**Kick-off: heavy-payload six-axis robot arm**

Builders of handling cells buy arms from us and fit them with their own tools, guarding and controls. They now move engine blocks, castings and full pallets that our range can't lift. We need a floor-mounted six-axis arm for that work, about 300 a year. It is a middle-priced product: cost counts, but a stopped line costs the customer more.

**What it must do**
- Carry 260 kg, tool included, at a reach of 3.1 m from the swing axis to the wrist centre.
- Hold 1,670 N m about the wrist's roll and bend axes and 715 N m about its last axis.
- Serve stations all the way round.
- Move at 85°/s or more on the three main axes, 105°/s on roll and bend, and 180°/s on the last axis.
- Return to a taught point within ±0.5 mm.
- Hold its load when power fails. The three main axes need mechanical end stops.
- Run 5,000 hours in mixed handling before a gearbox is changed.

**What it must fit**
- Tool face to ISO 9409-1-125-6-M10.
- M20 anchors in a level floor. The base, with its sockets, stays within 1,000 x 700 mm.
- No more than 2,000 kg, so that customers' cranes can place it.
- A separate control cabinet on 400 V three-phase, 15 kVA, with pluggable cables at the base.
- Compressed air (8 mm hose) and eight signal cores for the tool, brought out near the elbow.

**Surroundings**
- Indoor foundries and press shops with dust and splashed water: IP54.
- Customers' fitters must be able to change a complete cable set on site.

Processes and suppliers are open. Please come back with a layout, the drive sizing and an honest list of weak spots.

The designer's answer:

## What 260 kg at 3.1 m asks for

The payload weighs 2,551 N. I size the arm for three cases: full stretch at rest, a loaded start, and a run into the end stops.

The lower arm is 1,200 mm long. The forearm reaches 1,770 mm ahead of the elbow on an axis 165 mm above it, and the shoulder stands 250 mm out from the swing axis. With the elbow opened to 150° this gives 3.16 m to the wrist centre.

## Keeping weight off the elbow

| Choice | Taken | Rejected, and why |
|---|---|---|
| Elbow drive | At the shoulder, through a crank and a parallel link | At the elbow: reducer and motor weigh 145 kg and add 145 x 9.81 x 1.2 = 1,700 N m to J2, less about 300 for the link saved. J3's moment would rest on J2 too, some 17,000 in all; J2's motor gives 8,480 |
| Wrist motors | Behind the elbow | At the wrist: 45 kg moved 1.95 m forward adds 860 N m to J3, about 8,500 in all, and cables must follow the roll |
| Roll reducer | Rear collar of the forearm | At the nose: its flange is 240 mm across, the nose 172 mm |
| Swing motor | Beside the axis, with a spur pair | On the axis: it blocks the way for the cables |

The link has a price. It keeps the angle between lower arm and forearm between 30° and 150°.

## Six drives against their loads

Continuous torque is the motor's stall torque x ratio x an assumed efficiency of 0.8.

| Axis | Ratio | Needed | Motor gives | Reducer, mean |
|---|---|---|---|---|
| J1 swing | 33.14 x 131/25 = 174 | Starts only, limited to 9,800 N m | 7,360 N m; 19,400 peak | 3,900 N m |
| J2 shoulder | 200 | 8,000 N m at full stretch | 8,480 N m | 7,000 N m |
| J3 elbow | 200 | 7,650 N m | 8,480 N m | 7,000 N m |
| J4 roll | 36.75 x 97/22 = 162 | 1,670 N m | 1,810 N m | 1,176 N m |
| J5 bend | 81 x 95/49 = 157 | 1,670 N m | 1,760 N m | 1,225 N m |
| J6 twist | 81 x 23/21 = 89 | 715 N m | 990 N m | 750 N m |

J2's load is about 532 kg at the elbow plus the arm's own weight. With the lower arm level it rises to some 8,270 N m, still under 8,480. That margin is thin, but it spares a balancer.

J2 and J3 use the same cycloidal reducer and 7.5 kW motor, one in each cheek of the turret. The J2 reducer carries the near side of the lower arm's foot. A 200 x 250 mm ball bearing on the crank shaft carries the far side.

## A link that works hardest at its limits

Crank and tail are both 310 mm long. At either end of the linkage the link's lever shrinks to 310 x cos 60° = 155 mm, so J3's peak of 17,500 N m puts 113 kN into it. The link bows 91 mm off its pin line. Its middle, 130 x 60 mm with a 22 mm web, then bears roughly 95 MPa, which suits ductile iron: even notched, grade 400-15 endures 122.

Each link pivot has two preloaded tapered roller bearings of 45 x 75 mm, and the elbow has two of 70 x 110 mm. Preload removes play that would show at the tool.

## Three shafts through one forearm

The forearm is a fixed aluminium tube, about 143 mm outside and 116 mm inside. If it took all of some 7,300 N m at its root, it would bear 45 MPa at rest and up to 108 at J3's peak. Sand-cast A356-T6 yields at about 165; fatigue is still to be worked out. In iron, the tube alone would weigh about 30 kg more and add 260 N m to J3.

Inside it run three shafts:
- **Roll:** 108 x 16 mm, screwed and dowelled at both ends. It is clamped to the reducer's carrier, so it bends with the forearm. A waist of 92 mm cuts its bending stiffness there to 37%, which relieves the reducer's bearings.
- **Bend:** 50 x 2.5 mm, with one bearing between its ends.
- **Twist:** 20 x 3 mm, turning at 2,700 rpm. Unsupported over 1.6 m it would whirl at about 1,140 rpm. Two intermediate bearings raise that to about 9,900.

In the wrist, a mitre pair drives the side-mounted bend reducer. Twist passes through two mitre pairs and three spur gears to the reducer behind the tool flange.

## How 300 a year are made

| Pieces | Material | Process | What it asks of the shape |
|---|---|---|---|
| Base, turret, lower arm, crank, link, elbow housing, wrist housings | Ductile iron | Sand casting, milling; paired pivot seats ground in line | 1.2° draft, 4 mm stock, openings for cores |
| Forearm | Aluminium A356-T6 | Sand casting, milling | Steel plates under the screw heads |
| Motor plates, crank shaft | Ductile iron | Sand casting, turning | Round shapes |
| Pinions, most gears | 16MnCr5 | Turning, hobbing (mitre gears: milling), case-hardening | Run-out for the hob |
| Centre gear | Tempered 42CrMo4 | Turning, hobbing | No quench, which would warp it |
| Pins, spindle, roll hub | 42CrMo4 | Turning, ground seats | Steps and lead-ins |
| Shaft tubes | S355 | Sawn tube, ground or reamed seats; the roll tube's waist turned | Simple ends |
| Panel, collar plates, stop dog | Steel plate | Laser cutting | Flat |

Motors, reducers, bearings, seals, buffers, clamps and connectors are bought.

## Stops for the main axes

Urethane buffers stop J2 both ways, the crank upward and the linkage both ways, 2° past their ranges. Downward, J3 has only the linkage's buffer, so where it stops depends on J2. For J1, a dog on the turret meets a post on the base. The post swings 23° aside, so the full ±180° stays usable. I estimate 5.6 kJ for a loaded run-in at full speed. That bends the post, which is then renewed.

## Cables through the joints

The harnesses rise through a 91 mm liner on the swing axis, cross the shoulder close to its axis, climb inside the lower arm and leave it for the elbow. About 0.6 m of signal cable shares J1's half turn, or 300° per metre. Many robot cables allow only 180, so a type rated for this must be bought. Each motor has its own plugs. A bracket on the elbow housing brings out the tool's air and signals.

## Building and servicing it

1. Base, swing reducer and turret.
2. Lower arm, with crank and link already on it, between the cheeks; both main reducers from outside.
3. Elbow housing on its pins.
4. Roll reducer with its shafts, then the forearm over them.
5. Wrist, built on the bench, onto its two splines.
6. Wrist motors, harnesses and connector panel.

Clamps, grommets and the cable entry are split, so they open round a harness. Grease nipples serve the gear rooms and pivots from outside.

## Check against the brief

| Target | Verdict |
|---|---|
| 260 kg at 3.1 m | Reach met: 3.16 m. Load held at rest by calculation: J2's motor gives 8,480 N m against 8,270 at worst. That 2.5% rests on estimated masses and an assumed efficiency, so it is to be tested; if it falls short, J2 needs a balancer. At full stretch both main reducers exceed their mean rating |
| Wrist moments | Held by the motors if the efficiency reaches 0.8, with only 5% in hand on bend; to be tested. Below 0.76 on bend or 0.74 on roll, a larger motor must go in. Roll and bend exceed their reducers' mean rating |
| All-round swing | Met: ±180° |
| Speeds | Met in light moves: 100, 105, 95, 120, 120 and 200°/s. Lifting 260 kg at full stretch at 85°/s takes 8,000 x 1.48 / 0.8 = 15 kW from J2's 7.5 kW motor, so only in short bursts. The same goes for J3 and all three wrist axes: bend takes 1,670 x 1.83 / 0.8 = 3.8 kW from 2.5. Motor heating is to be worked out, then tested |
| ±0.5 mm | To be tested |
| Load held without power | Met: J2 and J3 brakes give 70 x 200 = 14,000 N m, J4 and J5 over 2,800, J6 about 1,600 |
| Mechanical stops | Fitted on J1 to J3, for J3 downward only through the linkage. With J2 fully forward that is at 95 + 62 = 157°, 27° past J3's range, so the crank needs a lower buffer too; to be tested |
| 5,000 hours | Missed if worked at the limit all the time. Mixed duty must keep the mean torque at 15 rpm under 4,110 N m on J1, 7,390 on J2 and J3, 1,240 on J4 and 1,290 on J5; buyers' work cycles aren't in yet |
| Tool face, M20 anchors | Met: six M10 on 125 mm, pilot 80 mm; eight 24 mm holes. The anchors' pull in a hard stop is to be worked out |
| Base 1,000 x 700 mm | Met: about 880 x 594 mm with sockets |
| 2,000 kg | Met: about 1,800 kg, to be weighed |
| 15 kVA | Missed in full-load lifts at 85°/s: J2 alone takes 15 kW at its motor's shaft, before losses and the other axes. Before release the cabinet must get a capacitor store for these bursts, sized from the work cycle; it adds cost and bulk there. The model still lacks this store |
| IP54 | To be tested |
| Air and signals at the elbow | Met: 8 mm hose, eight cores |
| Pluggable cables at the base | Met: one power and one signal socket |
| Cable change on site | To be tested |
| Middle price | Not costed; quotes for 300 a year are needed |

Weak spots that stay open:
- **Reducer life.** At full stretch all the time, J2 lasts 6,000 x (7,000/8,000)^(10/3) = 3,800 hours and J3 about 4,500. At 1,670 N m all the time, J4 lasts about 1,900 and J5 about 2,100. If the work cycles ask for more, larger reducers must go in, which add size and weight.
- **Roll stiffness.** The roll tube winds up about 16 arc minutes at 1,670 N m. The forearm's bore leaves only 3 to 4 mm round it, so it can't grow much. If ±0.5 mm fails on this, both must grow.
- **Sag.** I estimate 4 to 5.5 mm at the wrist under full load, to be measured; the control must correct for it.
- **Cable bending.** With J2 fully forward, the wrist's power cables bend to about six diameters, where 7.5 is usual. The loop must be widened, or cables rated for six bought. They need a flex test.

design.py (build123d, millimetres) builds the pieces and their assembly, and ends with product, the parts list, where each made piece names the folder of its shop programs. Its other words: bodies: what moves as one, the first standing still; joins: how the copies of a body hold; joints: a tree, each at 0 in the pose drawn; after: joints that move first; flexible: thin and springy; stops: copies that meet at the end of a range; loops: pins that close a linkage; couples: gears, screws, belts and cables; followers: pushed along until they touch; cables: drawn only; order: each copy with the way it comes from, and how far; show: about six seconds of the product at work; stands: false if it is held, hung or bolted down; mounted: what a wall, door or bench holds; along: threaded on before the wire is fixed; pushed: stays until it is moved on; bends: pressed aside as the other moves; yearly: how many are made in a year; spec: the ratings, loads, sizes and flows of such a product; drives: what moves each axis; tools: tool points with their payload; harnesses: wires and cables with their ends, holds and runs, cut to length; tolerances: datums, sizes and fits that matter, by piece. Part 1 of 5:

FILE: design.py
"""Heavy-payload six-axis arm with a parallel link: 260 kg at a reach of 3.1 m."""

from functools import cache
from math import acos, atan2, cos, degrees, pi, radians, sin, sqrt, tan
from typing import NamedTuple

from build123d import *


# ---------------------------------------------------------------- axes and links
SHOULDER_OUT, SHOULDER_HEIGHT = 250, 740
ARM_LENGTH, ARM_LEAN = 1200, 45
CRANK_LENGTH = 310
ARM_RANGE, CRANK_RANGE, LINKAGE_RANGE = (-55, 95), (-80, 130), 60  # the lower arm forward from upright, the forearm down from level, and off square to the lower arm
ELBOW_RISE, FOREARM_LENGTH, FLANGE_DROP = 165, 1770, 215

# ---------------------------------------------------------------- shop practice
DRAFT = 1.2  # degrees, on sand castings
STOCK = 4  # on the machined faces of castings
PILOT_PLAY, SLIP, GRIP, PIN_GRIP = 0.06, 0.03, 0.02, 0.03  # on the diameter: pilots, slip fits, ground press fits, pins in reamed holes
BEARING_GRIP, LINER_GRIP, SEAL_GRIP = 0.01, 0.08, 0.15  # on the one tight ring of a ball bearing; a steel liner shrunk into aluminium; a lip seal's rubber
LINER_CLOSES, FLOAT_PLAY = 0.05, 0.02  # the liner's bore, as it is shrunk in; what is then left round the floating ring (G6)
HUB_PLAY, SPIGOT_PLAY, TUBE_PLAY = 0.01, 0.05, 0.04  # a pinion on its motor; a shaft's end in its machined seat, before welding; a ground tube in its bearings, for retaining compound
BACKLASH, MITRE_BACKLASH = 0.08, 0.1  # off each tooth's thickness, once it is hard
GROWTH = 0.001  # of a pitch circle in hardening, at most
SHIM = 0.5  # behind each mitre gear; the fitter picks it from 0.2 to 0.8 by backlash and contact pattern
PITCH = {3: 0.5, 4: 0.7, 5: 0.8, 6: 1, 8: 1.25, 10: 1.5, 12: 1.75, 16: 2, 20: 1.5, 24: 1.5}  # the last two are fine threads, for fittings
TAP_DRILL = {3: 2.5, 4: 3.3, 5: 4.2, 6: 5, 8: 6.8, 10: 8.5, 12: 10.2, 16: 14, 20: 18.5, 24: 22.5}
CLEARANCE = {3: 3.4, 4: 4.5, 5: 5.5, 6: 6.6, 8: 9, 10: 11, 12: 13.5, 16: 17.5}
COUNTERBORE = {5: 9.5, 6: 11, 8: 14, 10: 17.5, 12: 20, 16: 26}
CAP_HEAD = {3: (5.5, 2.5), 4: (7, 3), 5: (8.5, 4), 6: (10, 5), 8: (13, 6), 10: (16, 8), 12: (18, 10), 16: (24, 14)}  # ISO 4762: head, key
SUNK_HEAD = 2.24  # ISO 10642, times the thread
KEYS = {15: (5, 5, 3), 17: (5, 5, 3), 22: (6, 6, 3.5), 30: (8, 7, 4), 35: (10, 8, 5)}  # DIN 6885 by shaft: width, height, depth in the shaft
BEND_JOURNAL = 35 - BEARING_GRIP
KEYS[BEND_JOURNAL] = (10, 6, 3.7)  # the low form, DIN 6885-3, on the hollow bend stub

X, Y, Z = Vector(1, 0, 0), Vector(0, 1, 0), Vector(0, 0, 1)
SIDE = Plane.XZ  # a side view: x to the right, z up; its normal is -y


def facing(at, way, across=None):
    """A place at a point, with its z along a direction."""
    return Location(Plane(at, x_dir=across or (Y if abs(Vector(way).X) > 0.9 else Y.cross(Vector(way)) if abs(Vector(way).Y) < 0.1 and abs(Vector(way).Z) < 1 else X), z_dir=way))


def up(z):
    return Pos(0, 0, z)


def spin(angle):
    return Rot(0, 0, angle)


def polar(radius, angle):
    return radius * cos(radians(angle)), radius * sin(radians(angle))


def circle_of(diameter, count, start=0):
    return [polar(diameter / 2, start + 360 * k / count) for k in range(count)]


def spread(place, points):
    return [place * Pos(u, v) for u, v in points]


OVER = Rot(180, 0, 0)
SHOULDER = Pos(SHOULDER_OUT, 0, SHOULDER_HEIGHT)
ARM = SHOULDER * Rot(0, -ARM_LEAN, 0)
ELBOW = Pos((ARM * up(ARM_LENGTH)).position)
LINK = SHOULDER * Pos(-CRANK_LENGTH, 0, 0) * Rot(0, -ARM_LEAN, 0)
FOREARM = ELBOW * up(ELBOW_RISE)
WRIST = FOREARM * Pos(FOREARM_LENGTH, 0, 0)


# ---------------------------------------------------------------- sketches and drafted bodies
def outline(points, plane=Plane.XY):
    """A polygon as a face; a third number on a point rounds that corner."""
    corners, edges = [], []
    for before, here, after in zip([points[-1], *points[:-1]], points, [*points[1:], points[0]]):
        p = Vector(here[:2])
        a, b = (Vector(before[:2]) - p).normalized(), (Vector(after[:2]) - p).normalized()
        if len(here) > 2 and here[2]:
            half = acos(a.dot(b)) / 2
            corners.append((p + a * (here[2] / tan(half)), p + (a + b).normalized() * (here[2] / sin(half) - here[2]), p + b * (here[2] / tan(half))))
        else:
            corners.append((p,))
    for here, after in zip(corners, [*corners[1:], corners[0]]):
        if len(here) == 3:
            edges.append(Edge.make_three_point_arc(*here))
        edges.append(Edge.make_line(here[-1], after[0]))
    return plane * Face(Wire(edges))


def inset(points, by):
    """The same polygon with every side moved inward."""
    hand = 1 if sum(a[0] * b[1] - b[0] * a[1] for a, b in zip(points, [*points[1:], points[0]])) > 0 else -1
    moved = []
    for before, here, after in zip([points[-1], *points[:-1]], points, [*points[1:], points[0]]):
        p = Vector(here[:2])
        a, b = (p - Vector(before[:2])).normalized(), (Vector(after[:2]) - p).normalized()
        q = p + Z.cross(a + b) * (hand * by / (1 + a.dot(b)))
        moved.append((q.X, q.Y, *(r - by * hand * (1 if a.cross(b).Z > 0 else -1) for r in here[2:])))
    return moved


def slab(points, low, high, pull=Y, edge=0):
    """An outline (x, z for a pull along y; x, y along z) drawn from low to high, with draft from the parting at 0 and rounded outer edges."""
    levels = [low, 0, high] if low < 0 < high else [low, high]
    planes = [SIDE.offset(-t) if pull == Y else Plane.XY.offset(t) for t in levels]
    body = Solid.make_loft([outline(inset(points, abs(t) * tan(radians(DRAFT))), plane).outer_wire() for t, plane in zip(levels, planes)], ruled=True)
    ends = [t for t in (min(low, 0), max(high, 0)) if t]
    rims = [e for e in body.edges() if any(abs(e.center().dot(pull) - t) < 0.01 for t in ends)]
    return body.fillet(edge, rims) if edge else body


def round_body(profile, place=Pos()):
    """A profile of (radius, z) swept round the z of a place."""
    return place * Solid.revolve(outline(profile, SIDE), 360, Axis.Z)


def rod(diameter, low, high, place=Pos()):
    return place * up(low) * Solid.make_cylinder(diameter / 2, high - low)


def drum(diameter, low, high, place):
    """A round boss with draft from the parting at 0; the diameter holds at its outer end."""
    levels, far = [low, 0, high] if low < 0 < high else [low, high], max(abs(low), abs(high))
    return round_body([(0, low), *[(diameter / 2 + (far - abs(t)) * tan(radians(DRAFT)), t) for t in levels], (0, high)], place)


def oblong(u0, u1, v0, v1, radius=0):
    return [(u, v, radius)[: 3 if radius else 2] for u, v in ((u0, v0), (u1, v0), (u1, v1), (u0, v1))]


def mirrored(half):
    """A whole outline from the half on one side of its first axis."""
    return [*half, *[(p[0], -p[1], *p[2:]) for p in half[::-1] if p[1]]]


def octagon(flats, diagonal):
    a, b = flats / 2, diagonal / sqrt(2) - flats / 2
    return mirrored([(a, b), (b, a), (-b, a), (-a, b)])


# ---------------------------------------------------------------- machined features
class Drilling(NamedTuple):
    """A hole that runs down the z of its place."""
    place: Location
    d: float
    depth: float
    thread: float = 0
    thread_depth: float = 0
    counter_d: float = 0
    counter_depth: float = 0
    sink_d: float = 0
    reamed: bool = False
    above: float = 0  # how far a cast skin may rise over the place

    def solid(self):
        r = self.d / 2
        wall = [(0, -self.depth - r / tan(radians(59))), (r, -self.depth)]
        if self.thread:
            wall += [(r, -self.thread_depth), (self.thread / 2, -self.thread_depth)]
        if self.counter_d:
            wall += [(wall[-1][0], -self.counter_depth), (self.counter_d / 2, -self.counter_depth)]
        if self.sink_d:
            wall += [(r, r - self.sink_d / 2), (self.sink_d / 2, 0)]
        return round_body([*wall, (wall[-1][0], self.above + 0.1), (0, self.above + 0.1)], self.place)


def tapped(places, size, depth, above=0, spot_face=(0, 0)):
    return [Drilling(p, TAP_DRILL[size], depth + 2 * PITCH[size], size, depth, *spot_face, above=above) for p in places]


def cleared(places, size, depth, counter=0, sunk=False, above=0):
    return [Drilling(p, CLEARANCE[size], depth + 1, 0, 0, counter and COUNTERBORE[size], counter, sunk * SUNK_HEAD * size, above=above) for p in places]


def dowelled(places, diameter, length, fit):
    return [Drilling(p, diameter + fit, length / 2 + 2, reamed=True) for p in places]


def witness(*places):
    """Jig-drilled zero marks. Each axis has a pair, which tells the motor's turn after its encoder has lost count."""
    return [Drilling(p, 4, 1.5, above=1) for p in places]


class Seat(NamedTuple):
    """A milled round face (no depth) or bore, with a lead-in at its mouth."""
    place: Location
    d: float
    depth: float = 0
    lead: float = 1
    above: float = STOCK + 2

    def solid(self):
        r, c = self.d / 2, self.lead * bool(self.depth)
        mouth = [(r, -c), (r + c, 0)] if c else []
        return round_body([(0, -self.depth), (r, -self.depth), *mouth, (r + c, self.above), (0, self.above)], self.place)


class Flat(NamedTuple):
    """A milled oblong face or pocket, its floor at the place."""
    place: Location
    length: float
    width: float
    radius: float = 8.5
    above: float = STOCK + 2

    def solid(self):
        floor = outline(oblong(-self.length / 2, self.length / 2, -self.width / 2, self.width / 2, self.radius))
        return self.place * Solid.extrude(floor, Z * self.above)


class Shoulder(NamedTuple):
    """A ring that is milled off the far side of a flange."""
    place: Location
    d: float
    rim: float
    width: float

    def solid(self):
        return round_body(oblong(self.d / 2, self.rim / 2 + 1, 0, self.width), self.place)


def machine(features):
    add([f.solid() for f in features], mode=Mode.SUBTRACT)


CONE = "cone"


class Turned(NamedTuple):
    """A turned piece along z from its start. Outside and inside are steps (diameter, up to z).
    A third number is a larger chamfer on that step; with CONE the step tapers from the diameter before it."""
    start: float
    outside: list
    inside: list = []
    edge: float = 0.5

    def contour(self, inner=False):
        steps = (self.inside or [(0, self.outside[-1][1])]) if inner else self.outside
        way, points, z = -1 if inner else 1, [], self.start
        for k, (d, to, *large) in enumerate(steps):
            for end, other, along in ((z, k - 1, 1), (to, k + 1, -1))[CONE in large:]:
                drop = way * (d - steps[other][0]) / 2 * (CONE not in steps[max(k, other)]) if 0 <= other < len(steps) else d
                c = min(large[0] if large else self.edge, drop / 2) if d and drop > 0 else 0
                points += [(d / 2 - way * c, end), (d / 2, end + along * c)][::along] if c else [(d / 2, end)]
            z = to
        return list(dict.fromkeys(points))

    def section(self):
        return outline([*self.contour(), *self.contour(True)[::-1]], SIDE)


class Keyseat(NamedTuple):
    """A keyseat on the +x side of a shaft."""
    shaft: float
    middle: float
    length: float

    @property
    def place(self):
        return facing((self.shaft / 2 - KEYS[self.shaft][2], 0, self.middle), X, Z)

    def solid(self):
        with BuildSketch(Plane(self.place)) as slot:
            SlotOverall(self.length, KEYS[self.shaft][0])
        return Solid.extrude(slot.sketch.face(), X * KEYS[self.shaft][1])


def keyway_size(shaft):
    """Width of a hub's keyway, and how far it reaches from the axis."""
    width, height, depth = KEYS[shaft]
    return width + SLIP, shaft / 2 - depth + height + 0.3


def broach_keyway(shaft, low, high):
    width, reach = keyway_size(shaft)
    extrude(outline(oblong(0, reach, -width / 2, width / 2), Plane.XY.offset(low)), high - low, dir=Z, mode=Mode.SUBTRACT)


class Teeth(NamedTuple):
    """Involute teeth of 20 degrees from low to high, one of them on +x."""
    module: float
    count: float
    low: float = 0
    high: float = 0
    backlash: float = BACKLASH

    def flank(self, tip=1, root=1.25):
        """Radius and half angle of a tooth, from root to tip."""
        pitch, slope = self.module * self.count / 2, radians(20)
        base, bottom, top = pitch * cos(slope), pitch - root * self.module, pitch + tip * self.module
        start = max(base, bottom)
        radii = [bottom] * (bottom < base - 0.01) + [start, start + 0.4 * (top - start), top]
        rolled = [acos(min(base / r, 1)) for r in radii]
        return [(r, degrees((pi * self.module / 2 - self.backlash) / (2 * pitch) + tan(slope) - slope - tan(a) + a)) for r, a in zip(radii, rolled)]

    def gap(self):
        """The gap between two teeth, about +x."""
        left, right = ([Vector(polar(r, side * (180 / self.count - a))) for r, a in self.flank(tip=1.15)] for side in (1, -1))
        edges = [Edge.make_line(left[0], right[0]), Edge.make_line(left[-1], right[-1])]
        for side in (left, right):
            edges += [Edge.make_three_point_arc(*side[-3:]), *[Edge.make_line(*side[:2])] * (len(side) - 3)]
        return Face(Wire(edges))

    def socket(self):
        """Corners of the broached hole that takes these teeth as a spline."""
        flank = self._replace(backlash=-0.1).flank(tip=1.15, root=0.85)[-3:]
        tooth = [(r, -a) for r, a in flank] + flank[::-1]
        return [polar(r, a + 360 * k / self.count) for k in range(self.count) for r, a in tooth]


def hob(teeth):
    gap = Solid.extrude(up(teeth.low) * teeth.gap(), Z * (teeth.high - teeth.low))
    add([spin((k + 0.5) * 360 / teeth.count) * gap for k in range(teeth.count)], mode=Mode.SUBTRACT)


def spur(module, count, low, high):
    """Teeth that are hobbed thinner by what they grow in hardening."""  # they are press-quenched and superfinished, as the shop has no gear grinder
    return Teeth(module, count, low, high, round(BACKLASH + GROWTH * module * count * tan(radians(20)), 2))


def tip_circle(teeth):
    return teeth.module * (teeth.count + 2)


def centres(a, b):
    return a.module * (a.count + b.count) / 2


def meshed(place, teeth, mate, mate_teeth, mitre=False):
    """The place, turned about its own axis until its teeth lie in the mate's gaps."""
    own, other = Plane(place), Plane(mate)
    touch = own.origin + own.z_dir + other.z_dir if mitre else (own.origin + other.origin) / 2
    here, there = own.to_local_coords(touch), other.to_local_coords(touch)
    hand = 1 if own.z_dir.cross(touch - own.origin).dot(other.z_dir.cross(touch - other.origin)) > 0 else -1
    angle = degrees(atan2(here.Y, here.X)) - hand * degrees(atan2(there.Y, there.X)) * mate_teeth.count / teeth.count + 180 / teeth.count
    return place * spin(angle % (360 / teeth.count))


# ---------------------------------------------------------------- bought drives
class Motor(NamedTuple):
    """An AC servo: its mounting face is z = 0, and its shaft points to +z."""
    flange: float
    flange_depth: float
    bolt_circle: float
    bolt: float
    pilot: float
    shaft: float
    shaft_length: float
    flats: float
    length: float
    rotor: float
    o_ring: float
    socket: float

    @property
    def bolts(self):
        return circle_of(self.bolt_circle, 4, 45)


LARGE_MOTOR = Motor(180, 18, 200, 12, 114.3, 35, 79, 176, 245, 118, 125, 40)
WRIST_MOTOR = Motor(130, 12, 145, 8, 110, 22, 50, 128, 140, 78, 116, 19)
SHAFT_THREAD = (12, 28)  # DIN 332 DS in the large motor's shaft
SOCKET_Z, ENCODER_SOCKET, SOCKET_HEIGHT = {"power": -62, "encoder": -102}, 14, 12  # M40 or M17, and M12; on a slanted side, beside the way of the key
O_RING_CORD, O_RING_GROOVE = 3, (4.2, 2.4)  # width and depth; every O-ring is squeezed by a fifth
CASE_CORD, CASE_GROOVE, CASE_GROOVE_AT = 2, (2.7, 1.6), 2.7  # in a reducer's pilot, from its flange
SPIGOT_CORD, SPIGOT_GROOVE = 2.5, (3.2, 2)  # in turned pilots


class Reducer(NamedTuple):
    """A cycloidal reducer: its carrier's face is z = 0, and the case lies toward +z."""
    body: float
    length: float
    flange: float
    flange_from: float
    flange_to: float
    carrier: float
    input: float
    case_bolt: float
    case_bolts: list
    carrier_bolt: float
    carrier_bolts: list
    head_seat: float  # z under the heads of screws through the carrier; 0 if it is tapped
    ratio: float
    case_from: float = 5
    shield: float = 0  # an end wall of the case, which carries the input's bearing


SWING_BOLTS = [polar(226, first + 9 * k) for first in (-31.5, 139.5) for k in range(8)]  # where a key reaches between the cheeks
SWING_REDUCER = Reducer(420, 132, 486, 92, 126, 350, 160, 16, SWING_BOLTS, 16, circle_of(290, 12, 15), 114, 33.14)
MAIN_REDUCER = Reducer(352, 140, 396, 110, 134, 290, 60, 12, circle_of(374, 16, 11.25), 16, circle_of(236, 12, 15), 114, 200)
ROLL_REDUCER = Reducer(200, 100, 240, 5, 27, 160, 80, 8, circle_of(218, 24, 7.5), 10, circle_of(128, 12), 0, 36.75, 1)
ROLL_PILOT = (70, 5)  # in its carrier's face
BEND_REDUCER = Reducer(172, 72, 210, 54, 66, 140, 50, 8, circle_of(192, 12, 15), 10, circle_of(112, 12), 56, 81, shield=4)
TWIST_REDUCER = Reducer(160, 51, 196, 25, 45, 126, 44, 8, circle_of(178, 8, 22.5), 8, circle_of(100, 12, 15), 0, 81, 3)
# An anvil backs each of these two inputs while its mitre is pressed on: through the bend reducer's end wall, and through the twist reducer's carrier, which a cap then seals
ANVIL_BORE, SEALING_CAP, TWIST_PILOT_END = 36, (40, 7), -5

# ---------------------------------------------------------------- gears, all
# a quench would warp the centre gear, so it is cut from tempered stock; its flanks bear 500 MPa at J1's rating, of 700 allowed
SWING_PINION_TEETH, CENTRE_GEAR_TEETH = spur(2.5, 25, 164, 184), Teeth(2.5, 131, -3, 22)
ROLL_PINION_TEETH, ROLL_GEAR_TEETH = spur(2, 22, 83, 103), spur(2, 97, 0, 18)
SWING_BEARING_AT, ROLL_SPIGOT_AT = 148, 105  # each of these two long pinions has a bearing beside its teeth
BEND_PINION_TEETH, BEND_GEAR_TEETH = spur(2, 49, 53, 71), spur(2, 95, 25, 41)
TWIST_PINION_TEETH, TWIST_GEAR_TEETH = spur(2, 21, 27, 45), spur(2, 23, 7, 23)
CROSS_GEAR_TEETH, IDLER_TEETH = spur(2, 22, 106, 120), spur(2, 32, 107, 119)
BEND_SPLINE, TWIST_SPLINE = Teeth(1, 35, 190, 215, 0.05), Teeth(1, 15, 228, 264, 0.05)  # ahead of the reducers; the longer one enters its socket first


class Mitre(NamedTuple):
    """A straight bevel gear of 45 degrees: the cones' tip is the origin, and the hub points to +z."""
    module: float
    count: int
    face: float
    bore: float
    hub: float
    hub_end: float
    nose: float  # the hub's end, which bears on the shim
    back: float  # with the shim
    keyway_from: float = 0  # a blind keyway starts in a cross hole
    edge: float = 0.3  # on the bore

    @property
    def cone(self):
        return self.module * self.count / sqrt(2)

    @property
    def end(self):
        return self.back - SHIM

    def corner(self, rise, toe=False):
        """Radius and z of a point that lies so many modules above the pitch cone, at the heel or the toe."""
        k = (1 - toe * self.face / self.cone) / sqrt(2)
        return k * (self.cone + rise * self.module), k * (self.cone - rise * self.module)

    def contour(self, inner=False):
        web, rim, r = self.corner(-1.7, True), self.corner(-1.9), (self.bore - BEARING_GRIP) / 2
        if inner:
            return [self.corner(1, True), web, (r + self.edge, web[1]), (r, web[1] + self.edge), (r, self.end - self.edge), (r + self.edge, self.end)]
        return [self.corner(1, True), self.corner(1), rim, (self.hub / 2, rim[1]), (self.hub / 2, self.hub_end), (self.nose / 2, self.hub_end), (self.nose / 2, self.end)]

    def gap(self, k):
        """The gap between two teeth, square to the pitch cone at k times the heel's distance."""
        heel = Plane((0, 0, self.cone * sqrt(2) * k), x_dir=(1, 0, -1), z_dir=(1, 0, 1))
        return heel * Teeth(self.module * k, self.count * sqrt(2), backlash=MITRE_BACKLASH * k).gap()


BEND_MITRE, TWIST_MITRE = Mitre(2.5, 25, 11, 30, 46, 64, 36, 66, 48.5), Mitre(2, 20, 8, 15, 27, 34, 19, 36)

# ---------------------------------------------------------------- base
FOOT_HALF, FOOT_HEIGHT, BASE_HEIGHT = (343, 290), 40, 178
FOOT = mirrored([(343, 265), (318, 290), (-343, 290, 10)])
BASE_PLAN = mirrored([(344, 158, 12), (290, 158, 25), (170, 245, 25), (170, 291, 12), (-196, 291, 12), (-196, 215, 25), (-262, 165, 25), (-400, 165)])
BASE_ROOM = mirrored([(302, 112, 20), (128, 215, 30), (128, 250, 16), (-154, 250, 20), (-154, 190, 30), (-245, 124, 30), (-415, 124)])
BASE_ROOM_HEIGHT = 128
BASE_CROWN = [(0, 150), (284, 150), (283, 180), (253, 190), (252, 204), (246, 208), (0, 208)]
BOX_BACK, BOX_FRONT, BOX_HALF, BOX_HEIGHT, BOX_GAP = -497, -385, 240, 210, 80
SWING_SEAT = 172
ANCHORS = [(sx * x, sy * y) for sx in (1, -1) for sy in (1, -1) for x, y in ((305, 205), (240, 252))]  # for M20
FOOT_PINS = [(sx * 305, sy * 252) for sx in (1, -1) for sy in (1, -1)]
BASE_PADS = [(135, 62, FOOT_HALF[1] + 7, BASE_HEIGHT - 1, (81, 146)), (-445, 42, BOX_HALF + 6, 156, (66, 131)), (-176, 24, FOOT_HALF[1] + 4, BASE_HEIGHT - 7, ())]  # x, width, y, height, z of the threads
# The dog lays the post over, and is stopped 1.5 degrees past half a turn. A loaded run-in at full speed (5.6 kJ) bends the post's neck at 150 kN, and the post is renewed.
POST_PIVOT, POST_SWING = (-432, 0, 150), 23
STOP_PIN, POST_HEEL, STOP_PAD_SEAT = (20, 120), 18, Pos(POST_PIVOT[0], 0, 114)  # a rubber pad under its flat heel stands it up again
PANEL = facing((BOX_BACK, 0, 92), -X, -Y)
PANEL_SIZE, PANEL_WINDOW, PANEL_SHEET, GASKET_SHEET, SQUEEZED = (440, 164), (396, 120), 4.76, 2, 0.8
PANEL_CORNERS, WINDOW_DEPTH = (8, 12), 92  # corners: outside, window
# The connector box is shut off from the hollow of the base by a cast floor, roof and wall; the harnesses pass that wall in a sealed entry
BOX_WALL, BOX_THROAT, BOX_ROOF = (-335, -315), oblong(-106, 106, 32, 97, 8), 110
ENTRY, ENTRY_FRAME, ENTRY_CUTOUT = facing((BOX_WALL[0], 0, 64.5), -X), (147, 58, 17), oblong(-56, 56, -18, 18, 6)
ENTRY_SCREWS, ENTRY_BORES = [(u, v) for u in (-65, 65) for v in (-16, 16)], ((17, -14), (16, 36), (9.5, -40), (9.5, 11))  # bores: diameter and y, one for each sleeve
PANEL_SCREWS = [(u, v) for u in (-209, -70, 70, 209) for v in (-71, 71)]
TUBE_FLANGE, TUBE_SCREWS, TUBE_SPIGOT, TUBE_RING_AT, TUBE_BORE, TUBE_TOP = (150, 8), circle_of(131, 4, 45), 12, -14.5, 100, 198
DRAIN, DRAIN_RADIUS = facing((0, 287, 150), Y), 80  # the swing reducer's grease runs out from under its input
BOX_THREADS = [(-476, 160), (-443, 210)]

# ---------------------------------------------------------------- turret
TURRET_SEAT = SWING_SEAT + SWING_REDUCER.flange_to
TURRET_DISC = [(0, TURRET_SEAT - STOCK), (303, TURRET_SEAT - STOCK), (303, 332, 6), (286, 337), (280, 345, 6), (236, 357), (0, 357)]
# side views at four distances from the middle; the walls turn in toward their outer faces
TURRET_SIDES = {
    0: [(-215, 318), (262, 318, 60), (373, 408, 200), (430, 520, 200), (468, 735), (250, 890), (48, 825), (-106, 472, 45), (-215, 482)],
    190: [(-210, 322), (260, 322, 60), (370, 411, 200), (425, 521, 200), (463, 733), (250, 885), (52, 821), (-103, 468, 45), (-210, 478)],
    222: [(-178, 323), (252, 324, 60), (352, 420, 200), (405, 530, 200), (450, 732), (250, 884), (53, 820), (-102, 467, 45), (-178, 474)],
    240: [(-150, 324), (238, 327, 60), (322, 402, 200), (372, 530, 200), (420, 731), (250, 883), (56, 818), (-100, 464, 45), (-150, 468)],
}
TROUGH = [(-400, 352), (255, 352, 30), (343, 428, 80), (392, 508), (560, 508), (560, 1060), (-400, 1060)]
TROUGH_HALF, TURRET_FLOOR, TURRET_HUMP, TURRET_WALL = 196, 352, 364, 240
CHEEK, CHEEK_FACE, NEAR_CHEEK_INSIDE, FAR_CHEEK_INSIDE = 436, 245, -190, 155
TURRET_PADS = [((207, 305, 397, 505), [(222, 420), (284, 420), (222, 480), (284, 480)]), ((50, 131, 368, 420), [(65, 392), (113, 392)]), ((93, 130, 443, 473), [])]
TURRET_WINDOW = (-140, -84, 368, 418)
HAND_HOLE, HAND_HOLE_SIZE = facing((266, TROUGH_HALF, 457), Y), 110  # in the far wall, under a blanking cap
CHEEK_LUG, CHEEK_LUG_FACE, CHEEK_NOTCH = (433, 458, 668, 722), 135, (235, 265, 912, 965)
TURRET_DATUM = 297  # flats on the rim, on which the casting lies while its cheeks are bored
SHOULDER_FACE, CRANK_FACE = -110, 135  # y of the two carriers
SWING_MOTOR_AT, SWING_MOTOR_SEAT = polar(centres(SWING_PINION_TEETH, CENTRE_GEAR_TEETH), 235), 497  # beside the lane in which crank and link swing
SWING_MOTOR_PAD, PEDESTAL, MOTOR_LANDS = Pos(*SWING_MOTOR_AT, SWING_MOTOR_SEAT) * spin(-45), 186, [((0, 0), 150), *[(at, 28) for at in LARGE_MOTOR.bolts]]
DOG_SHEET, DOG_SCREWS = 12.7, [polar(276, a) for a in (-21, -7, 7, 21)]
DOG_DOWEL, DOG_DOWELS = (20, 40), [polar(276, a) for a in (-29, 29)]  # these take the blow
DOG = mirrored([(456, 32), (428, 20, 40), (335, 52, 150), (252, 168), (212, 142), (253, 62, 250)])
TURRET_PORTS = spread(up(TURRET_HUMP), [(110, 125), (-160, 45)])  # grease in and out
# Buffers are met so many degrees past the ranges. Downward the forearm is stopped by those on the lower arm
BUFFER, LARGE_BUFFER, OVERRUN = (100, 50, 12), (75, 40, 12), 2  # diameter, height, stud
CRANK_EDGE = Pos(-244, 38, -66.3) * Rot(0, 9.7, 0)  # where the crank's web meets its buffer, which takes 1.5 kJ in half its height
CRANK_BUFFER_SEAT = SHOULDER * Rot(0, CRANK_RANGE[0] - OVERRUN, 0) * CRANK_EDGE * up(-BUFFER[1] - 0.5)
FRONT_STOP, BACK_STOP = Pos(377.5, 0, 517) * Rot(0, 19, 0), Pos(-82, 128, 808) * Rot(0, 58, 0)
BUFFER_SEATS = [CRANK_BUFFER_SEAT, BACK_STOP]
TURRET_BUFFER_SEATS = spread(FRONT_STOP, [(0, -39), (0, 39)])
FRONT_STOP_WEB = [(-41, 0), (41, 0), (44, -100), (8, -100)]  # about the stop
# the back stop's lug: its round end clears the boss on the arm's back, and its upright back leaves the way to the turret's screws free
BACK_STOP_LUG, BACK_STOP_DEPTH, BACK_STOP_BACK = [(-36, -50, 50), (36, -50, 50), (86, 80), (-86, 80)], 95, -142
HORN = [(-112, 440), (-170, 830, 20), (-145, 910, 20), (100, 850), (40, 740), (40, 440)]  # the far wall's rise to the back stop

# ---------------------------------------------------------------- lower arm: z runs from shoulder to elbow, x is its front
# rows: z, then y from near to far, then x from back to front
ARM_LOWER = [(-70, -168, 168, -60, 128), (90, -176, 172, -140, 152), (240, -164, 168, -106, 184), (400, -129, 151, -38, 215), (530, -119, 135, -15, 227), (655, -120, 126, -11, 232)]
ARM_UPPER = [ARM_LOWER[-1], (780, -128, 131, -32, 216), (900, -140, 141, -54, 197), (1020, -146, 146, -66, 171), (1130, -146, 146, -74, 137), (1235, -144, 144, -66, 76)]
ARM_ROOM = [(60, -56, 56, -60, 112), (240, -92, 70, -74, 154), (400, -102, 112, -10, 187), (530, -99, 114, 6, 206), (655, -101, 107, 9, 211), (800, -112, 115, -17, 194), (920, -116, 116, -33, 171), (1030, -80, 80, -36, 138)]
ARM_BELLY = [(170, -138, 138, -92, 140), (250, -132, 138, -68, 158), (420, -98, 118, -2, 185)]
ARM_CORNER, ARM_SKIRT, ARM_SKIRT_EDGE, ARM_RING, ARM_RING_FACE = 16, 400, -186, 296, 97
CRANK_GAP, FORK_GAP, FORK_FACE, ELBOW_BOSS = 68, 93, 150, 176
CRANK_ROOM = [(-260, -260), (119, -260), (119, 110, 40), (-20, 215), (-260, 215)]
CRANK_SLOT = [(-260, 208), (-30, 208), (-30, 330, 60), (-70, 420), (-260, 420)]
FORK_ROOM = [(300, 982), (60, 982, 60), (-25, 875), (-260, 875), (-260, 1350), (300, 1350)]
ARM_BOSSES = [(82, 1002), (-23, 1002)]
SKIRT_PAD = [(-18, 150), (-18, 247), (66, 230, 200), (140, 180), (112, 135)]  # raised on the near side, above the skirt
FOOT_LUG, HEAD_LUG, LUG_ANGLE = oblong(138, 191, -22, 22), oblong(89, 108, -24, 24), 35  # for the zero marks
# the link's eyes meet a buffer on the arm's back: the lower one as the forearm sinks, the upper as it rises
LINKAGE_STOPS = [up(z) * Rot(0, way * (LINKAGE_RANGE + OVERRUN), 0) * Pos(-CRANK_LENGTH, 0, way * (59.5 + LARGE_BUFFER[1])) * Rot(0, 90 + 90 * way, 0) for z, way in ((0, 1), (ARM_LENGTH, -1))]
LINKAGE_BOSS, LINKAGE_BOSS_SPAN = oblong(-43, 43, -58, 0), (0, 86)
LINKAGE_RIB_SPAN = (0, 130)  # inside the arm the upper boss runs on to the side wall
BRACKET_ROOM, BRACKET_ROOM_FACE = [(-260, 925), (-10, 925), (-10, 1005), (-56, 1105), (-260, 1105)], -116  # in the near prong, for the tail's bracket as the upper buffer gives
ELBOW_RANGE = [way * (LINKAGE_RANGE + OVERRUN) - ARM_LEAN for way in (-1, 1)]
ARM_BUFFER_SEATS = [stop * Rot(-DRAFT, 0, 0) * Pos(0, 36, 0) for stop in LINKAGE_STOPS]
ARM_DATUM, ARM_DATUM_PADS = 174, [(140, 275), (-50, 285)]  # the casting lies on these while it is machined
HOLDER_SCREWS, CAP_SCREWS, ELBOW_PIN_SCREWS, LINK_PIN_SCREWS = circle_of(274, 6), circle_of(154, 3, 90), circle_of(106, 4, 45), circle_of(78, 3)

# ---------------------------------------------------------------- crank and link
CRANK_HUB, CLEVIS_GAP, CLEVIS_FACE, EYE, EYE_FACE = 224, 35, 63, 116, 32
CRANK_WEB = [(0, -108), (0, 108), (-CRANK_LENGTH, 55), (-CRANK_LENGTH, -55)]
CLEVIS_ROOM = [(-130, -110), (45, -110), (70, -10, 60), (180, 110), (150, 170), (-130, 170)]  # about the pin; the link stays clear through its buffer's stroke
CRANK_SCREWS = circle_of(160, 16)
LINK_BODY = [(-50, -22), (-156, 185, 200), (-156, ARM_LENGTH - 185, 200), (-50, ARM_LENGTH + 22), (48, ARM_LENGTH - 26), (-26, ARM_LENGTH - 190, 130), (-26, 190, 130), (48, 26)]
LINK_RECESS, LINK_HALF, LINK_WEB = oblong(-130, -58, 275, ARM_LENGTH - 262, 35), 30, 22
LINK_PORTS = [up(z) * Rot(0, angle, 0) * up(EYE / 2) for z, angle in ((0, -150), (ARM_LENGTH, -30))]  # grease goes in between the bearings

# ---------------------------------------------------------------- elbow housing and forearm: x runs along the roll axis from above the elbow
ELBOW_AXIS, TAIL_PIN = (0, 0, -ELBOW_RISE), (-CRANK_LENGTH, 0, -ELBOW_RISE)
MOTOR_WALL, ROLL_FACE, COLLAR_SEAT, COLLAR_FRONT, NOSE_FACE = -110, 97, 116, 120, 1580
HOUSING_FACE, FOREARM_FACE = ROLL_FACE - ROLL_REDUCER.flange_to, ROLL_FACE - ROLL_REDUCER.flange_from
ELBOW_HUB, ELBOW_HUB_FACE = 150, 90
HOUSING_PORTS = [Pos(-55, 0, 113), facing((-50, 208, 0), Y)]  # grease in and out
HUB_PORT = Pos(ELBOW_AXIS) * Rot(0, 115, 0) * up(ELBOW_HUB / 2 + 1)  # grease for the elbow's bearings
OUTLET_SEAT, OUTLET_SCREWS = facing((-75, 220, -68), Y), [(-10.5, 0), (-31, 0)]  # of the bracket for the tool's air and signals
GEAR_CASE = [(0, -100), (60, -100), (113, -72, 10), (113, 38), (117, 46), (119, 66), (119, HOUSING_FACE + STOCK), (0, HOUSING_FACE + STOCK)]
GEAR_ROOM = [(0, -86), (50, -86), (102, -60), (102, -4), (96, -4), (96, 140), (0, 140)]
TAIL = [(-20, -102), (-CRANK_LENGTH, -108), (-CRANK_LENGTH, -220), (-20, -225)]
TAIL_BRACKET, TAIL_BRACKET_FACE, TAIL_BOSSES = [(-252, -86), (-122, -86), (-126, -154), (-256, -234)], 108, [(-222, -130), (-172, -130)]
TAIL_RECESS = [(-244, -98), (-140, -98), (-142, -144), (-244, -207)]
ROLL_MOTOR_AT, BEND_MOTOR_AT = (-centres(ROLL_PINION_TEETH, ROLL_GEAR_TEETH), 0), (centres(BEND_PINION_TEETH, BEND_GEAR_TEETH), 0)
TWIST_MOTOR_AT = polar(centres(TWIST_PINION_TEETH, TWIST_GEAR_TEETH), 73.5)
WRIST_MOTOR_SEATS = [facing((MOTOR_WALL, *at), X) for at in (ROLL_MOTOR_AT, BEND_MOTOR_AT, TWIST_MOTOR_AT)]
FOREARM_TUBE = [(0, FOREARM_FACE - STOCK), (120, FOREARM_FACE - STOCK), (120, COLLAR_FRONT), (88, COLLAR_FRONT + 4), (72, 160, 60), (71, 1290, 300), (64, 1400, 300), (65, 1513), (76, 1536), (86, 1541), (86, NOSE_FACE + STOCK), (0, NOSE_FACE + STOCK)]
FOREARM_ROOM = [(0, 20), (75, 20), (75, 122), (58, 158), (58, 1280), (57, 1340), (57, 1660), (0, 1660)]
# the hump's rows: x, half width and z of its eaves, half width and z of its top
HUMP = [(1190, 42, 50, 20, 62), (1300, 66, 50, 36, 95), (1348, 71, 45, 40, 112), (1412, 76, 38, 40, 112), (1512, 76, 37, 40, 112), (1548, 72, 39, 36, 76)]
HUMP_ROOM = [(1250, 30, 16, 50), (1352, 53, 28, 96), (1500, 55, 28, 96), (1518, 30, 16, 60)]
RIB = [(1290, 48, -42), (1410, 76, -19), (1506, 76, -17), (1548, 74, -31)]  # x, half width, z of the edge
FOREARM_PADS, FOREARM_PAD_FACE, FOREARM_PAD_Z = (422, 574, 1170), 66, 55

# ---------------------------------------------------------------- wrist: from its centre, with the flange straight below
NECK, NECK_FACE, NECK_BORE, NECK_RING_AT, NECK_HOLES = 110, 95, 68, 87, circle_of(90, 16)
NECK_DOWEL, NECK_DOWELS = (10, 24), NECK_HOLES[2::4]  # these carry the roll torque
NECK_SCREWS = [at for at in NECK_HOLES if at not in NECK_DOWELS]
BARREL, TRUNNION_FACE, CARTRIDGE, CARTRIDGE_PILOT, CARTRIDGE_SCREWS = 98, 62, 70, 46, circle_of(57, 4, 45)
BEND_FACE, TWIST_FACE, CROSS_DROP = BEND_MITRE.back, 200, 104
RING_INSIDE, RING_FACE, LEG_INSIDE, LEG_FACE, COVER_FACE = 96, BEND_FACE + BEND_REDUCER.flange_from, 66, 105, 128
RING_STEP = 64  # below this the far ring is thicker
HEAD_FACE = TWIST_FACE - TWIST_REDUCER.flange_to
COVER = [(38, 56, 8), (57, 12, 20), (57, -97, 20), (38, -148, 8), (-38, -148, 8), (-57, -97, 20), (-57, 12, 20), (-38, 56, 8)]
COVER_SCREWS = [(side * x, z) for side in (1, -1) for x, z in ((30, 46), (-49, -24), (41, -116))]
IDLER_AT = (sqrt(centres(CROSS_GEAR_TEETH, IDLER_TEETH) ** 2 - (CROSS_DROP / 2) ** 2), -CROSS_DROP / 2)
HEAD = [(0, -HEAD_FACE - STOCK), (103, -HEAD_FACE - STOCK), (103, -142), (84, -128), (40, -108), (0, -108)]
HEAD_PLUG = facing((-31, -10, 3 - CROSS_DROP), -X)  # the wrist's grease comes out here
WRIST_RIB, WRIST_RIB_HEIGHT = oblong(-13, 13, 30, 48), 70
HEAD_GUSSET = [(37, (-94, -57, -145, -93)), (80, (-63, -58, -144, -140))]  # on both sides of the near leg: x, then y and z from and to
FAR_LEG = [(-30, 96, 100, 117), (-98, 86, 72, 114), (-150, 66, 36, 80)]  # z, half width, y from and to

# ---------------------------------------------------------------- cable way, all
class Clamp(NamedTuple):
    """A two-part clamp after DIN 3015. It stands on the z of its seat, and the harnesses run along the x, away from the panel."""
    bores: tuple  # diameter and y of each; on the arm, power lies in the first and signals in the second
    length: float
    height: float
    span: float  # between the screws


FLOOR_CLAMP, BRANCH_CLAMP, SIGNAL_CLAMP = Clamp(((18, 6.5), (10, -11)), 58, 36, 43), Clamp(((10, 0),), 37, 27, 20), Clamp(((15, 0),), 42, 31, 26)
ARM_CLAMP, CLAMP_WIDTH = Clamp(((22, -7.5), (12, 12.5)), 63, 31, 48), 30
NEAR_CLAMP, FAR_CLAMP = Pos(88, -104, TURRET_HUMP + 22) * spin(-30), Pos(15, 120, TURRET_HUMP + 28) * spin(90)  # on both sides of the crank's lane
# the signal cables rise on beside that lane to a clamp high on the far wall, so that 0.6 m of them shares J1's twist; then they come down and pass behind the tube
SIGNAL_CLAMPS = [facing((-20, 140, 665), -Y, Z), Pos(-92, 70, TURRET_HUMP + 3) * spin(-90), Pos(62, -166, TURRET_HUMP + 3)]
CABLE_LANE = -38  # y between the arm's near cheek and the crank
POST_CLAMP, FOOT_CLAMP = Pos(338, CABLE_LANE - 8, 500) * Rot(0, -102, 0), Pos(92, CABLE_LANE, 265) * Rot(0, -75, 0)
HEAD_CLAMP, CABLE_SLOT = facing((70, ARM_DATUM, 880), Y, Z) * spin(-12), oblong(78, 120, 660, 800, 20)
CLAMP_LUG = -85
HOUSING_CLAMP = Pos(-97, 0, CLAMP_LUG) * Rot(DRAFT, 0, 0) * facing((0, 186, 0), -Z, -X)
GLAND_BORES, GLAND_HOLE, GLAND_COLLAR = ((14.5, 6), (5, -12)), 70, 78  # the plugs pass the cored hole
GLANDS = [facing((57, -TURRET_WALL, 515), -Y), facing((9, TURRET_WALL, 406), Y)]
BASE_EARTHS, ARM_EARTH = [facing((BOX_BACK + WINDOW_DEPTH, -148, z), -X) for z in (70, 125)], ARM * facing((ARM_BOSSES[0][0], FORK_FACE, ARM_BOSSES[0][1]), Y)  # masked from paint


def clamp_screws(seat, clamp, rise=0):
    return spread(seat * up(rise), [(0, -clamp.span / 2), (0, clamp.span / 2)])


def clamp_pad(seat, clamp):
    return outline(oblong(-CLAMP_WIDTH / 2 - 3, CLAMP_WIDTH / 2 + 3, -clamp.length / 2 - 3, clamp.length / 2 + 3, 5), Plane(seat))


# ---------------------------------------------------------------- bearings and seals: bore, outside, width
SUPPORT_BEARING, ELBOW_BEARING, LINK_BEARING, TRUNNION_BEARING = (200, 250, 24), (70, 110, 25), (45, 75, 20), (70, 90, 10)
B6002, B6006, B6200, B6303, B6803, B6804 = (15, 32, 9), (30, 55, 13), (10, 30, 9), (17, 47, 14), (17, 26, 5), (20, 32, 7)
B6806, B6807, B6810, B6821, B6903, B6910 = (30, 42, 7), (35, 47, 7), (50, 65, 7), (105, 130, 13), (17, 30, 7), (50, 72, 12)
TUBE_SEAL, ELBOW_SEAL, LINK_SEAL, TRUNNION_SEAL = (110, 130, 12), (80, 110, 10), (55, 75, 8), (70, 85, 8)
BEND_STUB_SEAL, TWIST_STUB_SEAL, BEND_WRIST_SEAL, TWIST_WRIST_SEAL = (40, 55, 7), (20, 42, 7), (30, 42, 7), (17, 24, 5)  # these keep the grease of elbow and wrist out of the forearm
FLOAT = 1  # each way, for the outer ring of a bearing that does not locate its shaft
NOSE_RECESS, NOSE_LINER_SEAT, PINION_HOUSING_SEAT = (150, 17), (137, 18), 56


class SnapRing(NamedTuple):
    """A flat-wire snap ring without lugs: SW on a shaft, SB in a bore."""
    seat: float
    groove: float
    thickness: float
    width: float

    @property
    def slot(self):
        return round(self.thickness + 0.1, 1)

    @property
    def inside(self):
        return self.groove > self.seat

    def section(self, low, height):
        return outline(oblong(self.groove / 2, self.groove / 2 + self.width * (-1 if self.inside else 1), low, low + height), SIDE)


SW17, SW20, SW35, SW50 = SnapRing(17, 16.4, 1.2, 1.75), SnapRing(20, 19.2, 1.2, 1.75), SnapRing(35, 34, 1.5, 2.3), SnapRing(50, 49, 1.5, 2.3)
SB32, SB47, SB65 = SnapRing(32, 32.8, 1.2, 1.75), SnapRing(47, 48.2, 1.5, 2.3), SnapRing(65, 66.2, 1.5, 2.3)


def cut_grooves(grooves):
    for ring, low in grooves:
        revolve(ring.section(low, ring.slot), Axis.Z, mode=Mode.SUBTRACT)

# ================================================================ castings: outer body with stock, cored rooms, seats, holes
@cache
def base_skin():
    with BuildPart() as skin:
        add(up(-STOCK) * slab(FOOT, 0, FOOT_HEIGHT + STOCK, Z))
        add(up(-STOCK) * slab(BASE_PLAN, 0, BASE_HEIGHT + STOCK, Z, edge=5))
        revolve(outline(BASE_CROWN, SIDE), Axis.Z)
        add(up(-STOCK) * slab(oblong(BOX_BACK - 6, BOX_FRONT + 2, -BOX_GAP - 20, BOX_GAP + 20), 0, BASE_HEIGHT + STOCK + 4, Z))
        for side in (1, -1):
            add(up(-STOCK) * slab(oblong(BOX_BACK - 14, BOX_FRONT, side * BOX_GAP, side * BOX_HALF, 10), 0, BOX_HEIGHT + STOCK, Z, edge=4))
            for x, width, y, height, _ in BASE_PADS:
                add(up(-STOCK) * slab(oblong(x - width / 2, x + width / 2, side * (y - 30), side * y), 0, height + STOCK, Z))
        add(up(180) * slab(oblong(-40, 28, -272, -235), 0, 46, Z))  # block for the zero mark
        add([drum(44, 0, 24, Pos(-275, side * 125, 170)) for side in (1, -1)])  # bosses for lifting eyes
        add(round_body([(0, SWING_SEAT + 3 + STOCK), (214, SWING_SEAT + 3 + STOCK), (217, 215), (0, 215)]), mode=Mode.SUBTRACT)
        # the stop post swings between the sloping ends of its pocket
        wide = lambda z: 30 / cos(radians(POST_SWING)) + (z - POST_PIVOT[2]) * tan(radians(POST_SWING)) + 0.3
        rows = [(STOP_PAD_SEAT.position.Z, 30.6, wide(166) - 1.2), (166, 31.7, wide(166)), (214, 32.8, wide(214))]
        loft([outline(oblong(POST_PIVOT[0] - a, POST_PIVOT[0] + a, -b, b), Plane.XY.offset(z)) for z, a, b in rows], ruled=True, mode=Mode.SUBTRACT)
    return skin.part


@cache
def base_room():
    with BuildPart() as room:
        add(up(-60) * slab(BASE_ROOM, 0, BASE_ROOM_HEIGHT + 60, Z, edge=7))
        extrude(outline(oblong(-430, BOX_WALL[1], -70, BOX_ROOF), SIDE), 140, both=True, mode=Mode.SUBTRACT)
        extrude(outline(BOX_THROAT, Plane.YZ.offset(BOX_WALL[0])), BOX_WALL[0] - BOX_BACK - WINDOW_DEPTH, dir=-X)
        extrude(outline(ENTRY_CUTOUT, Plane(ENTRY)), BOX_WALL[1] - BOX_WALL[0], dir=X)
        add(drum(TUBE_BORE, 0, 150, up(100)))
        add(up(-60) * slab(oblong(280, 400, -27, 27), 0, 147, Z))  # drain notch
        window = oblong(-PANEL_WINDOW[0] / 2, PANEL_WINDOW[0] / 2, -PANEL_WINDOW[1] / 2, PANEL_WINDOW[1] / 2, PANEL_CORNERS[1])
        bridge = [(66, PANEL_WINDOW[1] / 2), (56, 5, 10), (-56, 5, 10), (-66, PANEL_WINDOW[1] / 2)]
        extrude(outline([*window[:3], *bridge, window[3]], Plane(PANEL)), WINDOW_DEPTH, dir=X)
        add(up(-60) * slab(oblong(BOX_BACK - 70, BOX_BACK + 20, -270, 270), 0, 300, Z) & Solid.make_box(200, 600, 400, Plane((BOX_BACK - 200, -300, -100))))
    return room.part


BASE_SEATS = [Flat(facing((-78, 0, 0), -Z), 900, 640), Seat(up(SWING_SEAT + 3), 426), Seat(up(SWING_SEAT + 3), SWING_REDUCER.carrier, 3), Seat(up(SWING_SEAT), *TUBE_FLANGE),
              Seat(up(SWING_SEAT - TUBE_FLANGE[1]), TUBE_SEAL[0], TUBE_SPIGOT + 1)]
BASE_HOLES = [
    *[Drilling(p, 24, FOOT_HEIGHT + STOCK + 1, counter_d=42, counter_depth=2) for p in spread(up(FOOT_HEIGHT), ANCHORS)],
    *[Drilling(p, 14, FOOT_HEIGHT + STOCK + 1) for p in spread(up(FOOT_HEIGHT), FOOT_PINS)],
    *tapped(spread(up(SWING_SEAT), SWING_REDUCER.carrier_bolts), 16, 30),
    *tapped(spread(up(SWING_SEAT - TUBE_FLANGE[1]), TUBE_SCREWS), 6, 14),
    *tapped(spread(PANEL, PANEL_SCREWS), 6, 14),
    *tapped(BASE_EARTHS, 6, 16), *tapped(spread(ENTRY, ENTRY_SCREWS), 5, 11),
    *tapped([Pos(-275, side * 125, 194) for side in (1, -1)], 16, 26),
    *tapped([Pos(x, side * y, BOX_HEIGHT) for x, y in BOX_THREADS for side in (1, -1)], 12, 20, spot_face=(30, 1.5)),
    Drilling(DRAIN, TAP_DRILL[24], DRAIN.position.Y - DRAIN_RADIUS, 24, 16, above=2), Drilling(Pos(0, DRAIN_RADIUS, SWING_SEAT), 14, 20), *witness(facing((0, -271, 216), -Y)),
    *tapped([facing((x, side * (y - 4), z), Y * side) for x, _, y, _, heights in BASE_PADS for z in heights for side in (1, -1)], 12, 20, above=4),
    Drilling(facing((BOX_BACK, 0, POST_PIVOT[2]), -X), STOP_PIN[0] - PIN_GRIP, STOP_PIN[1] + 4, reamed=True), *tapped([STOP_PAD_SEAT], 8, 10),
]


def make_base():
    with BuildPart() as base:
        add(base_skin())
        add(base_room(), mode=Mode.SUBTRACT)
        for seat in BASE_SEATS:
            machine([seat])
        machine(BASE_HOLES)
    return base.part


@cache
def motor_pedestal():
    """With raised lands for the motor's O-ring and screws."""
    with BuildPart() as pedestal:
        with BuildSketch(Plane(SWING_MOTOR_PAD).offset(-3)):
            RectangleRounded(PEDESTAL, PEDESTAL, 34)
        extrude(amount=325 - SWING_MOTOR_SEAT)
        add([rod(diameter, -3, STOCK, SWING_MOTOR_PAD * Pos(*at)) for at, diameter in MOTOR_LANDS])
    return pedestal.part


@cache
def turret_skin():
    axis = SHOULDER * facing((0, 0, 0), Y)
    with BuildPart() as skin:
        loft([outline(TURRET_SIDES[abs(y)], SIDE.offset(-y)) for y in sorted({side * y for y in TURRET_SIDES for side in (1, -1)})], ruled=True)
        revolve(outline(TURRET_DISC, SIDE), Axis.Z)
        add(drum(CHEEK, -CHEEK_FACE - STOCK, CHEEK_FACE + STOCK, axis))
        add(slab(HORN, 0, TURRET_WALL))
        with BuildSketch(Plane(SWING_MOTOR_PAD).offset(-3)):
            Rectangle(PEDESTAL, PEDESTAL)
        extrude(amount=300, mode=Mode.SUBTRACT)
        add(motor_pedestal())
        for side in (1, -1):
            add([Pos(0, side * (TURRET_WALL - 5), 0) * slab(oblong(*pad, 4), *sorted((0, side * 13))) for pad, _ in TURRET_PADS[side > 0:]])
            extrude(outline(oblong(-100, 100, 280, 360), SIDE.offset(side * TURRET_DATUM)), 20, dir=-Y * side, mode=Mode.SUBTRACT)
        add(Pos(0, -300, 0) * slab(oblong(*TURRET_WINDOW), 0, 76), mode=Mode.SUBTRACT)
    return skin.part


@cache
def turret_room():
    axis = SHOULDER * facing((0, 0, 0), Y)
    with BuildPart() as room:
        add(slab(TROUGH, -TROUGH_HALF, TROUGH_HALF))
        add([rod(CHEEK - 2, -260, NEAR_CHEEK_INSIDE, axis), rod(CHEEK - 2, FAR_CHEEK_INSIDE, 260, axis)], mode=Mode.SUBTRACT)
        add(round_body([(0, 340), (214, 340), (190, TURRET_HUMP), (0, TURRET_HUMP)]), mode=Mode.SUBTRACT)
        add(motor_pedestal(), mode=Mode.SUBTRACT)
        extrude(outline(oblong(-34, 34, 0, 90, 8), Plane(FRONT_STOP).offset(-4)), -114, mode=Mode.SUBTRACT)
        extrude(FRONT_STOP * outline(FRONT_STOP_WEB, SIDE), 94, both=True, mode=Mode.SUBTRACT)
        lug = BACK_STOP * Solid.extrude(outline(BACK_STOP_LUG), -Z * BACK_STOP_DEPTH)
        add(lug.split(Plane.YZ.offset(BACK_STOP_BACK)), mode=Mode.SUBTRACT)
        add(rod(BUFFER[0] + 2, 0, 20, CRANK_BUFFER_SEAT))
        add(rod(BUFFER[0] - 2, -34, 0, CRANK_BUFFER_SEAT), mode=Mode.SUBTRACT)
        extrude(outline(oblong(*CHEEK_LUG), SIDE.offset(-CHEEK_LUG_FACE)), 25, dir=Y, mode=Mode.SUBTRACT)
        add(Pos(0, FAR_CHEEK_INSIDE - 2, 0) * slab(oblong(*CHEEK_NOTCH), 0, 10))
        add(drum(HAND_HOLE_SIZE - 2, 0, 66, HAND_HOLE * up(-6)))
        add([drum(GLAND_HOLE - 1, 0, 66, place * up(-50)) for place in GLANDS])
        for seat, clamp, depth in ((NEAR_CLAMP, FLOOR_CLAMP, 24), (FAR_CLAMP, BRANCH_CLAMP, 30), (POST_CLAMP, ARM_CLAMP, 18), *zip(SIGNAL_CLAMPS, [SIGNAL_CLAMP] * 3, (60, 6, 20))):
            extrude(clamp_pad(seat, clamp), -depth, mode=Mode.SUBTRACT)
        # the gear room, open to the swing motor and the cable tube
        add(round_body([(0, 220), (206, 220), (206, 301), (187, 301), (187, 336, 4), (54, 336), (54, 380), (0, 380)]))
        add(round_body([(0, 310), (39, 310), (39, 320), (52, 340), (52, 530), (0, 530)], Pos(*SWING_MOTOR_AT)))  # its floor lies above the reducer's O-ring
    return room.part


NEAR_CHEEK, FAR_CHEEK = (SHOULDER * facing((0, side * CHEEK_FACE, 0), Y * side) for side in (-1, 1))
NEAR_RECESS = CHEEK_FACE + SHOULDER_FACE - MAIN_REDUCER.flange_from
TURRET_SEATS = [
    Seat(up(TURRET_SEAT) * OVER, 612), Seat(up(TURRET_SEAT) * OVER, SWING_REDUCER.body, 7),
    *[Seat(SWING_MOTOR_PAD * Pos(*at), diameter + 4) for at, diameter in MOTOR_LANDS], Seat(SWING_MOTOR_PAD, LARGE_MOTOR.pilot, PINION_HOUSING_SEAT), Seat(up(TURRET_HUMP), *TUBE_SEAL[1:], above=1), Seat(up(TURRET_HUMP - TUBE_SEAL[2]), 118, 17, lead=0, above=1),
    Seat(NEAR_CHEEK, CHEEK + 4), Seat(NEAR_CHEEK, MAIN_REDUCER.flange + 2, NEAR_RECESS), Seat(NEAR_CHEEK * up(-NEAR_RECESS), MAIN_REDUCER.body, 31),
    Seat(FAR_CHEEK, CHEEK + 4), Seat(FAR_CHEEK, MAIN_REDUCER.body, 31),
]
TURRET_HOLES = [
    *cleared(spread(up(TURRET_FLOOR), SWING_BOLTS), 16, TURRET_FLOOR - TURRET_SEAT + STOCK, counter=4, above=6),
    *tapped(spread(SWING_MOTOR_PAD, LARGE_MOTOR.bolts), 12, 20), *tapped([*clamp_screws(NEAR_CLAMP, FLOOR_CLAMP), *clamp_screws(FAR_CLAMP, BRANCH_CLAMP), *clamp_screws(POST_CLAMP, ARM_CLAMP)], 6, 16),
    *tapped([p for seat in SIGNAL_CLAMPS for p in clamp_screws(seat, SIGNAL_CLAMP)], 6, 16),
    *tapped(spread(NEAR_CHEEK * up(-NEAR_RECESS), MAIN_REDUCER.case_bolts), 12, 22), *tapped(spread(FAR_CHEEK, MAIN_REDUCER.case_bolts), 12, 22),
    *tapped(spread(up(TURRET_SEAT) * OVER, DOG_SCREWS), 12, 26), *[Drilling(p, DOG_DOWEL[0] - PIN_GRIP, 29, reamed=True) for p in spread(up(TURRET_SEAT) * OVER, DOG_DOWELS)],
    *tapped(BUFFER_SEATS, BUFFER[2], 19), *tapped(TURRET_BUFFER_SEATS, LARGE_BUFFER[2], 19), *tapped(TURRET_PORTS, 8, 32),
    *tapped([facing((x, side * (TURRET_WALL + 8), z), Y * side) for side in (1, -1) for _, holes in TURRET_PADS[side > 0:] for x, z in holes], 12, 20),
    *witness(facing((0, -TURRET_DATUM, 306), -Y), facing((CHEEK_LUG[1], CHEEK_LUG_FACE + 7, 695), X)),
]


def cheek_bores():
    """Cored to size where the reducers pass, and with stock at their pilots."""
    pilot, free = MAIN_REDUCER.body / 2 - STOCK, MAIN_REDUCER.body / 2 + 3
    return round_body([(0, -320), (pilot, -320), (pilot, 100), (free, 100), (free, CHEEK_FACE - 30), (pilot, CHEEK_FACE - 30), (pilot, 320), (0, 320)], SHOULDER * facing((0, 0, 0), Y))


def make_turret():
    with BuildPart() as turret:
        add(turret_skin())
        add(turret_room(), mode=Mode.SUBTRACT)
        add(cheek_bores(), mode=Mode.SUBTRACT)
        for seat in TURRET_SEATS:
            machine([seat])
        machine(TURRET_HOLES)
    return turret.part


def arm_section(z, near, far, back, front):
    lean = tan(radians(DRAFT + 0.4))
    points = [(front, 0), (front - far * lean, far, ARM_CORNER), (back + far * lean, far, ARM_CORNER), (back, 0), (back - near * lean, near, ARM_CORNER), (front + near * lean, near, ARM_CORNER)]
    return outline(points, Plane.XY.offset(z))


ARM_FOOT, ARM_HEAD = facing((0, 0, 0), Y), facing((0, 0, ARM_LENGTH), Y)


def linkage_bosses():
    return [stop * slab(LINKAGE_BOSS, *LINKAGE_BOSS_SPAN) for stop in LINKAGE_STOPS]
